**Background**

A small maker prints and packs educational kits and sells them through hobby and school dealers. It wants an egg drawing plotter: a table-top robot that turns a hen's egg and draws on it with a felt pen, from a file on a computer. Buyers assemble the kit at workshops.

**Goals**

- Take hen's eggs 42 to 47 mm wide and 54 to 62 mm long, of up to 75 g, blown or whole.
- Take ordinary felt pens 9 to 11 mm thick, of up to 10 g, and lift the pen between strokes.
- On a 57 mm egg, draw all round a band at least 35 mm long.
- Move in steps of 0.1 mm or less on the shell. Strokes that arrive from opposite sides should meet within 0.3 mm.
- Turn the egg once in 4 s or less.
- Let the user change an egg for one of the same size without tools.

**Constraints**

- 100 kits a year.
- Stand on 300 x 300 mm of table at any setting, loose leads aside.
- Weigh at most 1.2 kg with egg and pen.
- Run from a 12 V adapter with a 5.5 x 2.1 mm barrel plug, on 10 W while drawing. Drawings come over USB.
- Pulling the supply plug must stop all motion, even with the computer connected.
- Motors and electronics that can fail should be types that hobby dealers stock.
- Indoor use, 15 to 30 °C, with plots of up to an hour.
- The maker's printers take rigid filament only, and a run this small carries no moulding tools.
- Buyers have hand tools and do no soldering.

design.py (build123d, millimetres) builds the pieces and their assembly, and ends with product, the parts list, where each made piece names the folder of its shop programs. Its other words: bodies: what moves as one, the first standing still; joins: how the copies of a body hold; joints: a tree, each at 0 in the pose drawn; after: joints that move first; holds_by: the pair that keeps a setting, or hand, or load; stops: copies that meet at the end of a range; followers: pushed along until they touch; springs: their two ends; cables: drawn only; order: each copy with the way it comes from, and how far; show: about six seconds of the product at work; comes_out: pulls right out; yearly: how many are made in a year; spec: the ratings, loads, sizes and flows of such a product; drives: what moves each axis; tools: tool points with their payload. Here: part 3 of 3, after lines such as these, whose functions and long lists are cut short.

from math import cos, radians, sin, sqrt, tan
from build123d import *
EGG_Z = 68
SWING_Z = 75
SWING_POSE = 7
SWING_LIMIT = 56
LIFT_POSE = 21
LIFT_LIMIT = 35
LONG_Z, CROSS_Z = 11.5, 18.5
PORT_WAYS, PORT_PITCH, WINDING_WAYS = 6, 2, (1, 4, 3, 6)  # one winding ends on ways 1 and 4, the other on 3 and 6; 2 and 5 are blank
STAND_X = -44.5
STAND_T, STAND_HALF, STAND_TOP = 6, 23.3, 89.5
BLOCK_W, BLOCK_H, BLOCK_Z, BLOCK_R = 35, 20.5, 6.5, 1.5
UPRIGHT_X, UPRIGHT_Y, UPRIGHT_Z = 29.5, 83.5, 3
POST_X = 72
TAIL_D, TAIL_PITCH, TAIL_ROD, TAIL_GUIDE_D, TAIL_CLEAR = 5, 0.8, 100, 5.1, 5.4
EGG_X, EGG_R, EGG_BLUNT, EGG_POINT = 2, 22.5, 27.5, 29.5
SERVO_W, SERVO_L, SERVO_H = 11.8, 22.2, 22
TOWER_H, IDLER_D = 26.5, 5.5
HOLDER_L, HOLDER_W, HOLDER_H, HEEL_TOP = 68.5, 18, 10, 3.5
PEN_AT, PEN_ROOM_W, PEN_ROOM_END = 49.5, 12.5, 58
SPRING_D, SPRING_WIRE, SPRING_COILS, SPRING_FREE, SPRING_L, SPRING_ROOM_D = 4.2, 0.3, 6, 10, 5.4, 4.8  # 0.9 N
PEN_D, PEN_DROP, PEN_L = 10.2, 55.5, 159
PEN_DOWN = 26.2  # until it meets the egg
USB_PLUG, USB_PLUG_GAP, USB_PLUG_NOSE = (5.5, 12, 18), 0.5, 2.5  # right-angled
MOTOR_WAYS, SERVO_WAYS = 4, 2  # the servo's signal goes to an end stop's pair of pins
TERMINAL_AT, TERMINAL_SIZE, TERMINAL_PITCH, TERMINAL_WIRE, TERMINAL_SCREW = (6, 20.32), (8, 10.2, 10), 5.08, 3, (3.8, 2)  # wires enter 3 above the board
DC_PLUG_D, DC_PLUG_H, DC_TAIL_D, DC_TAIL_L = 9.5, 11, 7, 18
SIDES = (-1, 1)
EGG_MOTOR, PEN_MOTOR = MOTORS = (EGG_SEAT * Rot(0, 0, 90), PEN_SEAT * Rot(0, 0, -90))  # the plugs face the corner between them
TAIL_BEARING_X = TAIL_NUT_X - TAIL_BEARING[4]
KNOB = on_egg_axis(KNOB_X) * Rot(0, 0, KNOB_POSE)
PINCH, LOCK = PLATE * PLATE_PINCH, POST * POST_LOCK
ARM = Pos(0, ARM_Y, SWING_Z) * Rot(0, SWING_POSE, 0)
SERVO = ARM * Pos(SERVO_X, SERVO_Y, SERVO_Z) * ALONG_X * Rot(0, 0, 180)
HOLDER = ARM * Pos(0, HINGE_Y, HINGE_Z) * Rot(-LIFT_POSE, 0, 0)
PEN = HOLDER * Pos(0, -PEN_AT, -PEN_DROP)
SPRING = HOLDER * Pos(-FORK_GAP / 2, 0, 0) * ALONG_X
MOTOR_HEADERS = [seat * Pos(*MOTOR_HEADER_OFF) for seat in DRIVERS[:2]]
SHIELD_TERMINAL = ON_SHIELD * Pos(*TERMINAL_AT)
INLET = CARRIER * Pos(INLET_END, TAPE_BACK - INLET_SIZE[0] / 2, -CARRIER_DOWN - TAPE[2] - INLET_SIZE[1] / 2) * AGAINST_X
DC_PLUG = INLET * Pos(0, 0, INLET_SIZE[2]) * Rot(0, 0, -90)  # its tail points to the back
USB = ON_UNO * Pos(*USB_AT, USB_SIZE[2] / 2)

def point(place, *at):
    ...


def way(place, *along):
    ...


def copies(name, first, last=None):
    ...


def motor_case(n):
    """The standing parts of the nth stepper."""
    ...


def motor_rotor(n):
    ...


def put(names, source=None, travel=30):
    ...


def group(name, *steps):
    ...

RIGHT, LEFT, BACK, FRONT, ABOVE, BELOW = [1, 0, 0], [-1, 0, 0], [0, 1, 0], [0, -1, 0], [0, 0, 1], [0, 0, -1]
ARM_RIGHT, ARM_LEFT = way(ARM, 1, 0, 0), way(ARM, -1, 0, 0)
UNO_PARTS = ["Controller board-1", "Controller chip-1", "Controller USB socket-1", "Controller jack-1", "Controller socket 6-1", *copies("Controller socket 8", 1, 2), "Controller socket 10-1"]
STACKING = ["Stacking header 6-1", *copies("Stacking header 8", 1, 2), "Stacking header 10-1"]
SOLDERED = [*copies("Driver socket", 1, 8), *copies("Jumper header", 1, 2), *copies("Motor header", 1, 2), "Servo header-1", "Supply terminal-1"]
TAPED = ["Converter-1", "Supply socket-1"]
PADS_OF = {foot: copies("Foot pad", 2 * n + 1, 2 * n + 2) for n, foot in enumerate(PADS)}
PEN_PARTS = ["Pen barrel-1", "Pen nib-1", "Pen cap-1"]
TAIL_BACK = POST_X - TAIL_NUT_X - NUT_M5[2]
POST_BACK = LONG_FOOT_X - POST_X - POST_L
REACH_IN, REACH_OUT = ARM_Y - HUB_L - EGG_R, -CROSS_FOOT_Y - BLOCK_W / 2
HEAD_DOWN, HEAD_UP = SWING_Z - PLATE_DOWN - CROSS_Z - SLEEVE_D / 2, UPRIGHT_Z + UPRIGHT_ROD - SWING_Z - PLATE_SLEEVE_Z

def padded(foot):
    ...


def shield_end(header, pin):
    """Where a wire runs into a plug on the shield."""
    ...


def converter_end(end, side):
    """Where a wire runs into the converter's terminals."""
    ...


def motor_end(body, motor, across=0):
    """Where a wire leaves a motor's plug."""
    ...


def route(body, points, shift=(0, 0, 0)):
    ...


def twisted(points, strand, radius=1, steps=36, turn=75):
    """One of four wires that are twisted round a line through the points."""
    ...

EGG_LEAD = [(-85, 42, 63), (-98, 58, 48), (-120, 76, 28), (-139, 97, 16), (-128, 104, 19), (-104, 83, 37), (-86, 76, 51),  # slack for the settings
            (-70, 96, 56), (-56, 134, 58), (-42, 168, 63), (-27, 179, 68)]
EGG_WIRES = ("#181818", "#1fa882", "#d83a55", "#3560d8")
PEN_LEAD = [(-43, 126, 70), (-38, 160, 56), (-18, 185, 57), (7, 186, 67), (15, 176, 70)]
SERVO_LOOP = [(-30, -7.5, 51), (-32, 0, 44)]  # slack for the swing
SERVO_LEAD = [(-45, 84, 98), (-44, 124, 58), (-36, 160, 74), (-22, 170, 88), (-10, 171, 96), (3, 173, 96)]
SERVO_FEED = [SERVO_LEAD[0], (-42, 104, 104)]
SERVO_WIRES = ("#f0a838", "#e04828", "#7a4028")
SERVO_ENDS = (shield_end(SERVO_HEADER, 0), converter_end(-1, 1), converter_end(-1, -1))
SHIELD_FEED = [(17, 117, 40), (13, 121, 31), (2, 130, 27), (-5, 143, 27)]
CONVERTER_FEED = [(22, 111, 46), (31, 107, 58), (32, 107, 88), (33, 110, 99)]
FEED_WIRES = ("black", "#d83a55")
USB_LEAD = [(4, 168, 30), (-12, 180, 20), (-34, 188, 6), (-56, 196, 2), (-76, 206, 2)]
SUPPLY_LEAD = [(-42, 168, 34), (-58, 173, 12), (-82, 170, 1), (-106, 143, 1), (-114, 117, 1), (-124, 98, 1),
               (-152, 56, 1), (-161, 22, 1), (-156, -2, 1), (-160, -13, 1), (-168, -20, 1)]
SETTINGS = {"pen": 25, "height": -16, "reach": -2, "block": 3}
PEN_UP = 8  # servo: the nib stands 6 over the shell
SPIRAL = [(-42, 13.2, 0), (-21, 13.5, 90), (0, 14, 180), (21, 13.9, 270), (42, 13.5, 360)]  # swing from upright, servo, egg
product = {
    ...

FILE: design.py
    "joins": [
        *[[rod, socket, "press"] for rod in copies("Long rod", 1, 2) for socket in ("Motor stand-1", "Long foot-1")],
        *[[rod, "Cross foot-1", "press"] for rod in copies("Cross rod", 1, 2)],
        *[[rod, "Tower foot-1", "press"] for rod in (*copies("Cross rod", 1, 2), *copies("Upright rod", 1, 2))],
        *[[pad, foot, "glue"] for foot, pads in PADS_OF.items() for pad in pads],
        ["Seat ring-1", "Drive cup-1", "snap"],
        ["Seat ring-2", "Tail cup-1", "snap"],
        ["Tail bearing outer ring-1", "Tail cup-1", "press"],
        ["Hinge pin-1", "Pen holder-1", "press"],
        # Plugs, jumpers, drivers and the shield are held by their spring contacts, and pull off by hand
        *[[f"Motor plug-{n}", f"Stepper socket-{n}", "press"] for n in (1, 2)],
        *[[part, "Stepper shield-1", "solder"] for part in STACKING + SOLDERED],
        *[[header, header.replace("Stacking header", "Controller socket"), "press"] for header in STACKING],
        *[[f"Stepper driver-{(n + 1) // 2}", f"Driver socket-{n}", "press"] for n in range(1, 5)],
        *[[f"Jumper-{n}", f"Jumper header-{(n + 2) // 3}", "press"] for n in range(1, 7)],
        *[[f"Heat sink-{n}", f"Stepper driver-{n}", "glue"] for n in (1, 2)],
        *[[f"Mounting tape-{n}", part, "glue"] for n, unit in enumerate(TAPED, 1) for part in ("Board carrier-1", unit)],
        *[[f"Shield plug-{n}", f"Motor header-{n}", "press"] for n in (1, 2)],
        ["Servo plug-1", "Servo header-1", "press"],
        ["Supply plug-1", "Supply socket-1", "press"],
        ["USB plug-1", "Controller USB socket-1", "press"],
    ],

    "joints": [
        {"name": "egg", "type": "hinge", "on": "base", "moves": "spindle", "at": [STAND_X - STAND_T, 0, EGG_Z], "axis": RIGHT},
        {"name": "swing", "type": "hinge", "on": "pen head", "moves": "arm", "at": point(PEN_MOTOR), "axis": BACK, "range": [-SWING_LIMIT - SWING_POSE, SWING_LIMIT - SWING_POSE]},
        {"name": "servo", "type": "hinge", "on": "arm", "moves": "cam", "at": point(SERVO, 0, 0, TOWER_H), "axis": ARM_RIGHT,
         "range": [-6, 60]},  # the servo itself turns further: the holder's stop and the arm bound it
        {"name": "lift", "type": "hinge", "on": "arm", "moves": "holder", "at": point(HOLDER), "axis": ARM_LEFT, "range": [-LIFT_POSE, LIFT_LIMIT - LIFT_POSE]},
        # The settings are given with this egg in place. Without it the post slides up to the block, the tail screw runs 31 further in,
        # and the cross rods slide in up to the tower foot
        {"name": "pen", "type": "slide", "on": "holder", "moves": "pen", "at": point(HOLDER, 0, -PEN_AT, 0), "axis": way(HOLDER, 0, 0, 1), "range": [-PEN_DOWN, PEN_DROP + HOLDER_H / 2],
         "comes_out": True, "holds_by": ["Clamp screw-1", "Pen barrel-1"]},
        {"name": "post", "type": "slide", "on": "base", "moves": "post", "at": [POST_X, 0, LONG_Z], "axis": RIGHT, "range": [0, POST_BACK],
         "holds_by": ["Lock screw-1", "Long rod-2"]},
        {"name": "tail screw", "type": "screw", "on": "post", "moves": "tail screw", "at": [POST_X, 0, EGG_Z], "axis": RIGHT,
         "pitch": TAIL_PITCH, "range": [0, TAIL_BACK / TAIL_PITCH * 360]},
        {"name": "tail cup", "type": "hinge", "on": "tail screw", "moves": "tail cup", "at": [TAIL_BEARING_X, 0, EGG_Z], "axis": RIGHT},
        # The block screw draws one jaw onto each pair of rods, and so locks this setting and the next
        {"name": "block", "type": "slide", "on": "base", "moves": "block", "at": [0, 0, LONG_Z], "axis": RIGHT, "range": [STAND_X + BLOCK_W / 2, POST_X - BLOCK_W / 2],
         "holds_by": ["Crossing block-1", "Long rod-2"]},
        {"name": "reach", "type": "slide", "on": "block", "moves": "cross frame", "at": [0, 0, CROSS_Z], "axis": BACK, "range": [-REACH_IN, REACH_OUT],
         "holds_by": ["Crossing block-1", "Cross rod-1"]},
        {"name": "height", "type": "slide", "on": "cross frame", "moves": "pen head", "at": [0, UPRIGHT_Y, SWING_Z], "axis": ABOVE, "range": [-HEAD_DOWN, HEAD_UP],
         "after": {"reach": REACH_OUT}, "comes_out": True, "holds_by": ["Motor plate-1", "Upright rod-1"]},
    ],
    "stops": [
        {"joint": "lift", "at": -LIFT_POSE, "between": ["Pen holder-1", "Swing arm-1"]},
        {"joint": "lift", "at": LIFT_LIMIT - LIFT_POSE, "between": ["Pen holder-1", "Swing arm-1"]},
        {"joint": "pen", "at": -PEN_DOWN, "between": ["Pen barrel-1", "Egg-1"]},
        {"joint": "post", "at": 0, "between": ["Seat ring-2", "Egg-1"]},
        {"joint": "post", "at": POST_BACK, "between": ["Tail post-1", "Long foot-1"]},
        {"joint": "block", "at": STAND_X + BLOCK_W / 2, "between": ["Crossing block-1", "Motor stand-1"]},
        {"joint": "block", "at": POST_X - BLOCK_W / 2, "between": ["Crossing block-1", "Tail post-1"]},
        {"joint": "reach", "at": REACH_OUT, "between": ["Cross foot-1", "Crossing block-1"]},
        {"joint": "reach", "at": -REACH_IN, "between": ["Swing arm-1", "Egg-1"]},
        {"joint": "height", "at": -HEAD_DOWN, "between": ["Motor plate-1", "Tower foot-1"]},
    ],
    "followers": [{"joint": "lift", "between": ["Pen holder-1", "Lift cam-1"], "toward": -1}],
    "springs": [{"copy": "Hinge spring-1", "from": ["arm", point(SPRING)], "to": ["holder", point(SPRING, 0, 0, SPRING_L)]}],
    "drives": [
        {"joint": "egg", "by": ["Stepper stator-1", "Stepper rotor-1"], "rated": 0.14, "peak": 0.19, "speed": 112},
        {"joint": "swing", "by": ["Stepper stator-2", "Stepper rotor-2"], "rated": 0.14, "peak": 0.19, "speed": 112},
        {"joint": "servo", "by": ["Servo case-1", "Servo output-1"], "rated": 0.06, "peak": 0.18, "speed": 600},
    ],
    "tools": [{"on": "Pen nib-1", "at": point(PEN), "payload_kg": 0.01}, {"on": "Drive cup-1", "at": [EGG_X, 0, EGG_Z], "payload_kg": 0.075}],
    "cables": [
        *[{"d": 1.3, "finish": f"{colour} plastic", "through": [
            motor_end("base", EGG_MOTOR, (end - (PORT_WAYS + 1) / 2) * PORT_PITCH), *route("base", twisted(EGG_LEAD, k)), shield_end(MOTOR_HEADERS[1], pin)]}
          for k, (colour, end, pin) in enumerate(zip(EGG_WIRES, WINDING_WAYS, range(MOTOR_WAYS)))],
        {"d": 4, "finish": "black rubber", "through": [motor_end("pen head", PEN_MOTOR), *route("pen head", PEN_LEAD), shield_end(MOTOR_HEADERS[0], (MOTOR_WAYS - 1) / 2)]},
        *[{"d": 1.1, "finish": f"{colour} plastic", "through": [
            ["arm", point(SERVO, 0, -SERVO_W / 2, 2 + 1.2 * k), way(ARM, 0, 0, 1)], *route("arm", [point(ARM, *p) for p in SERVO_LOOP], (1.2 * k, 0, 0)),
            *route("pen head", lead, (0, 0, 1.2 * (k - 1))), end]} for k, (colour, lead, end) in enumerate(zip(SERVO_WIRES, (SERVO_LEAD, SERVO_FEED, SERVO_FEED), SERVO_ENDS))],
        *[{"d": 2, "finish": "black rubber", "through": [
            ["pen head", point(DC_PLUG, -side, -DC_TAIL_L, DC_PLUG_H / 2), BACK], *route("base", SUPPLY_LEAD, (0, 0, 1 + side))]} for side in SIDES],
        *[{"d": 1.6, "finish": f"{colour} plastic", "through": [
            ["pen head", point(INLET, side * TERMINAL_PITCH / 2, -1, 0), RIGHT], *route("pen head", SHIELD_FEED, (side, 0, 0)),
            ["pen head", point(SHIELD_TERMINAL, -TERMINAL_SIZE[0] / 2, side * TERMINAL_PITCH / 2, TERMINAL_WIRE), ABOVE]]} for side, colour in zip(SIDES, FEED_WIRES)],
        *[{"d": 1.6, "finish": f"{colour} plastic", "through": [
            ["pen head", point(INLET, side * TERMINAL_PITCH / 2, 1, 0), RIGHT], *route("pen head", CONVERTER_FEED, (0, -side, 0)),
            converter_end(1, side)]} for side, colour in zip(SIDES, FEED_WIRES)],
        {"d": 3.5, "finish": "black rubber", "through": [
            ["pen head", point(USB, -USB_PLUG_GAP - USB_PLUG[0] / 2, 0, USB_PLUG[2] - USB_PLUG_NOSE), BACK], *route("base", USB_LEAD)]},
    ],
    "order": [
        *padded("Motor stand-1"),
        put(motor_case(1) + motor_rotor(1), LEFT, 45),
        put(copies("Stand screw", 1, 2), RIGHT, 15),
        put("Motor plug-1", BACK, 10),
        group("drive cup", put("Drive cup-1"), put("Cup nut-1", RIGHT, 12), put("Seat ring-1", RIGHT, 10)),
        put("@drive cup", RIGHT, 25),
        put("Cup screw-1", BELOW, 10),
        put(copies("Long rod", 1, 2), RIGHT, 25),
        group("block", put("Crossing block-1"), put("Square nut-1", BELOW, 10), put("Washer-1", ABOVE, 10), put("Block screw-1", ABOVE, 25)),
        put("@block", RIGHT, 160),
        put(copies("Cross rod", 1, 2), FRONT, 110),
        group("cross foot", *padded("Cross foot-1")),
        put("@cross foot", FRONT, 25),
        group("tower foot", *padded("Tower foot-1")),
        put("@tower foot", BACK, 25),
        put(copies("Upright rod", 1, 2), ABOVE, 25),
        group("arm",
              put("Swing arm-1"),
              put("Hub nut-1", BACK, 10),
              put(["Servo case-1", "Servo output-1"], ARM_LEFT, 25),
              put(copies("Servo screw", 1, 2), ARM_LEFT, 25),
              group("cam", put("Servo horn-1"), put("Lift cam-1", ARM_RIGHT, 10), put("Cam screw-1", ARM_RIGHT, 15), put("Cam nut-1", ARM_LEFT, 10)),
              put("@cam", ARM_RIGHT, 25),
              put("Horn screw-1", ARM_RIGHT, 25),
              group("holder", put("Pen holder-1"), put("Clamp nut-1", way(HOLDER, 0, 0, 1), 15), put("Band screw-1", ARM_RIGHT, 15), put("Hinge spring-1", ARM_LEFT, 15)),
              put("@holder", way(HOLDER, 0, -1, 1), 30),
              put("Hinge pin-1", ARM_LEFT, 30)),
        group("shield",
              put(["Stepper shield-1", *STACKING, *SOLDERED]),
              put(copies("Jumper", 1, 6)[::2], BACK, 12),
              put(copies("Jumper", 1, 6)[1::2], BACK, 12),
              put(copies("Stepper driver", 1, 2), BACK, 12),
              put(copies("Heat sink", 1, 2), BACK, 10)),
        group("boards",
              put("Board carrier-1"),
              {"put": ["Carrier nut-1"], "path": [[-6, 0, 0], [0, -15, 0]]},
              put("Mounting tape-1", ABOVE, 10),
              put("Converter-1", ABOVE, 10),
              put("Mounting tape-2", BELOW, 10),
              put("Supply socket-1", BELOW, 10),
              put(copies("Board spacer", 1, 4), BACK, 10),
              put(UNO_PARTS, BACK, 10),
              put(copies("Board screw", 1, 4), BACK, 25),
              put("@shield", BACK, 15)),
        group("pen head",
              put("Motor plate-1"),
              put("Square nut-2", BACK, 15),
              put("Washer-2", LEFT, 10),
              put("Pinch screw-1", LEFT, 20),
              put(motor_case(2) + motor_rotor(2), BACK, 40),
              put(copies("Motor screw", 1, 2), FRONT, 15),
              put("Motor plug-2", LEFT, 10),
              put("@boards", BACK, 15),
              put("Carrier screw-1", RIGHT, 15),
              put("@arm", FRONT, 15),
              put("Hub screw-1", way(ARM, 0, 0, -1), 25)),
        put("@pen head", ABOVE, 70),
        put([*copies("Shield plug", 1, 2), "Servo plug-1"], BACK, 20),
        put("Supply plug-1", LEFT, 20),
        put("USB plug-1", BELOW, 10),
        group("tailstock",
              *padded("Tail post-1"),
              put("Lock nut-1", LEFT, 12),
              put("Tail nut-2", BACK, 20),
              put("Tail screw-1", RIGHT, 60),
              put("Tail nut-1", LEFT, 20),
              put(["Tail bearing inner ring-1", "Tail bearing outer ring-1"], LEFT, 15),
              put("Thin nut-1", LEFT, 10),
              put("Tail cup-1", LEFT, 15),
              put("Seat ring-2", LEFT, 10),
              put("Tail nut-3", RIGHT, 20),
              group("knob", put("Knob-1"), put("Tail nut-4", way(KNOB * Rot(0, 0, -60), 1, 0, 0), 25)),
              put("@knob", RIGHT, 15)),
        put("Egg-1", RIGHT, 170),  # in use an egg goes in last, with the pen raised and the tail screw backed off
        put("@tailstock", RIGHT, 115),
        put("Lock screw-1", way(LOCK, 0, 0, 1), 10),
        group("long foot", *padded("Long foot-1")),
        put("@long foot", RIGHT, 25),
        put(PEN_PARTS, way(HOLDER, 0, 0, 1), 70),
        put("Clamp screw-1", way(HOLDER, 0, -1, 0), 25),
    ],
    "show": [
        {"move": SETTINGS, "seconds": 0.7},
        {"move": {"swing": SPIRAL[0][0] - SWING_POSE, "servo": PEN_UP}, "seconds": 0.6},
        {"move": {"servo": SPIRAL[0][1]}, "seconds": 0.3},
        *[{"move": {"swing": swing - SWING_POSE, "servo": servo, "egg": turn, "tail cup": turn}, "seconds": 0.9, "steady": True} for swing, servo, turn in SPIRAL[1:]],
        {"move": {"servo": 0}, "seconds": 0.3},
        {"move": {"swing": 0}, "seconds": 0.5},
        {"move": dict.fromkeys(SETTINGS, 0), "seconds": 0.5},
    ],
    "spec": {"grams": 915, "volts": 12, "watts": 10},
}
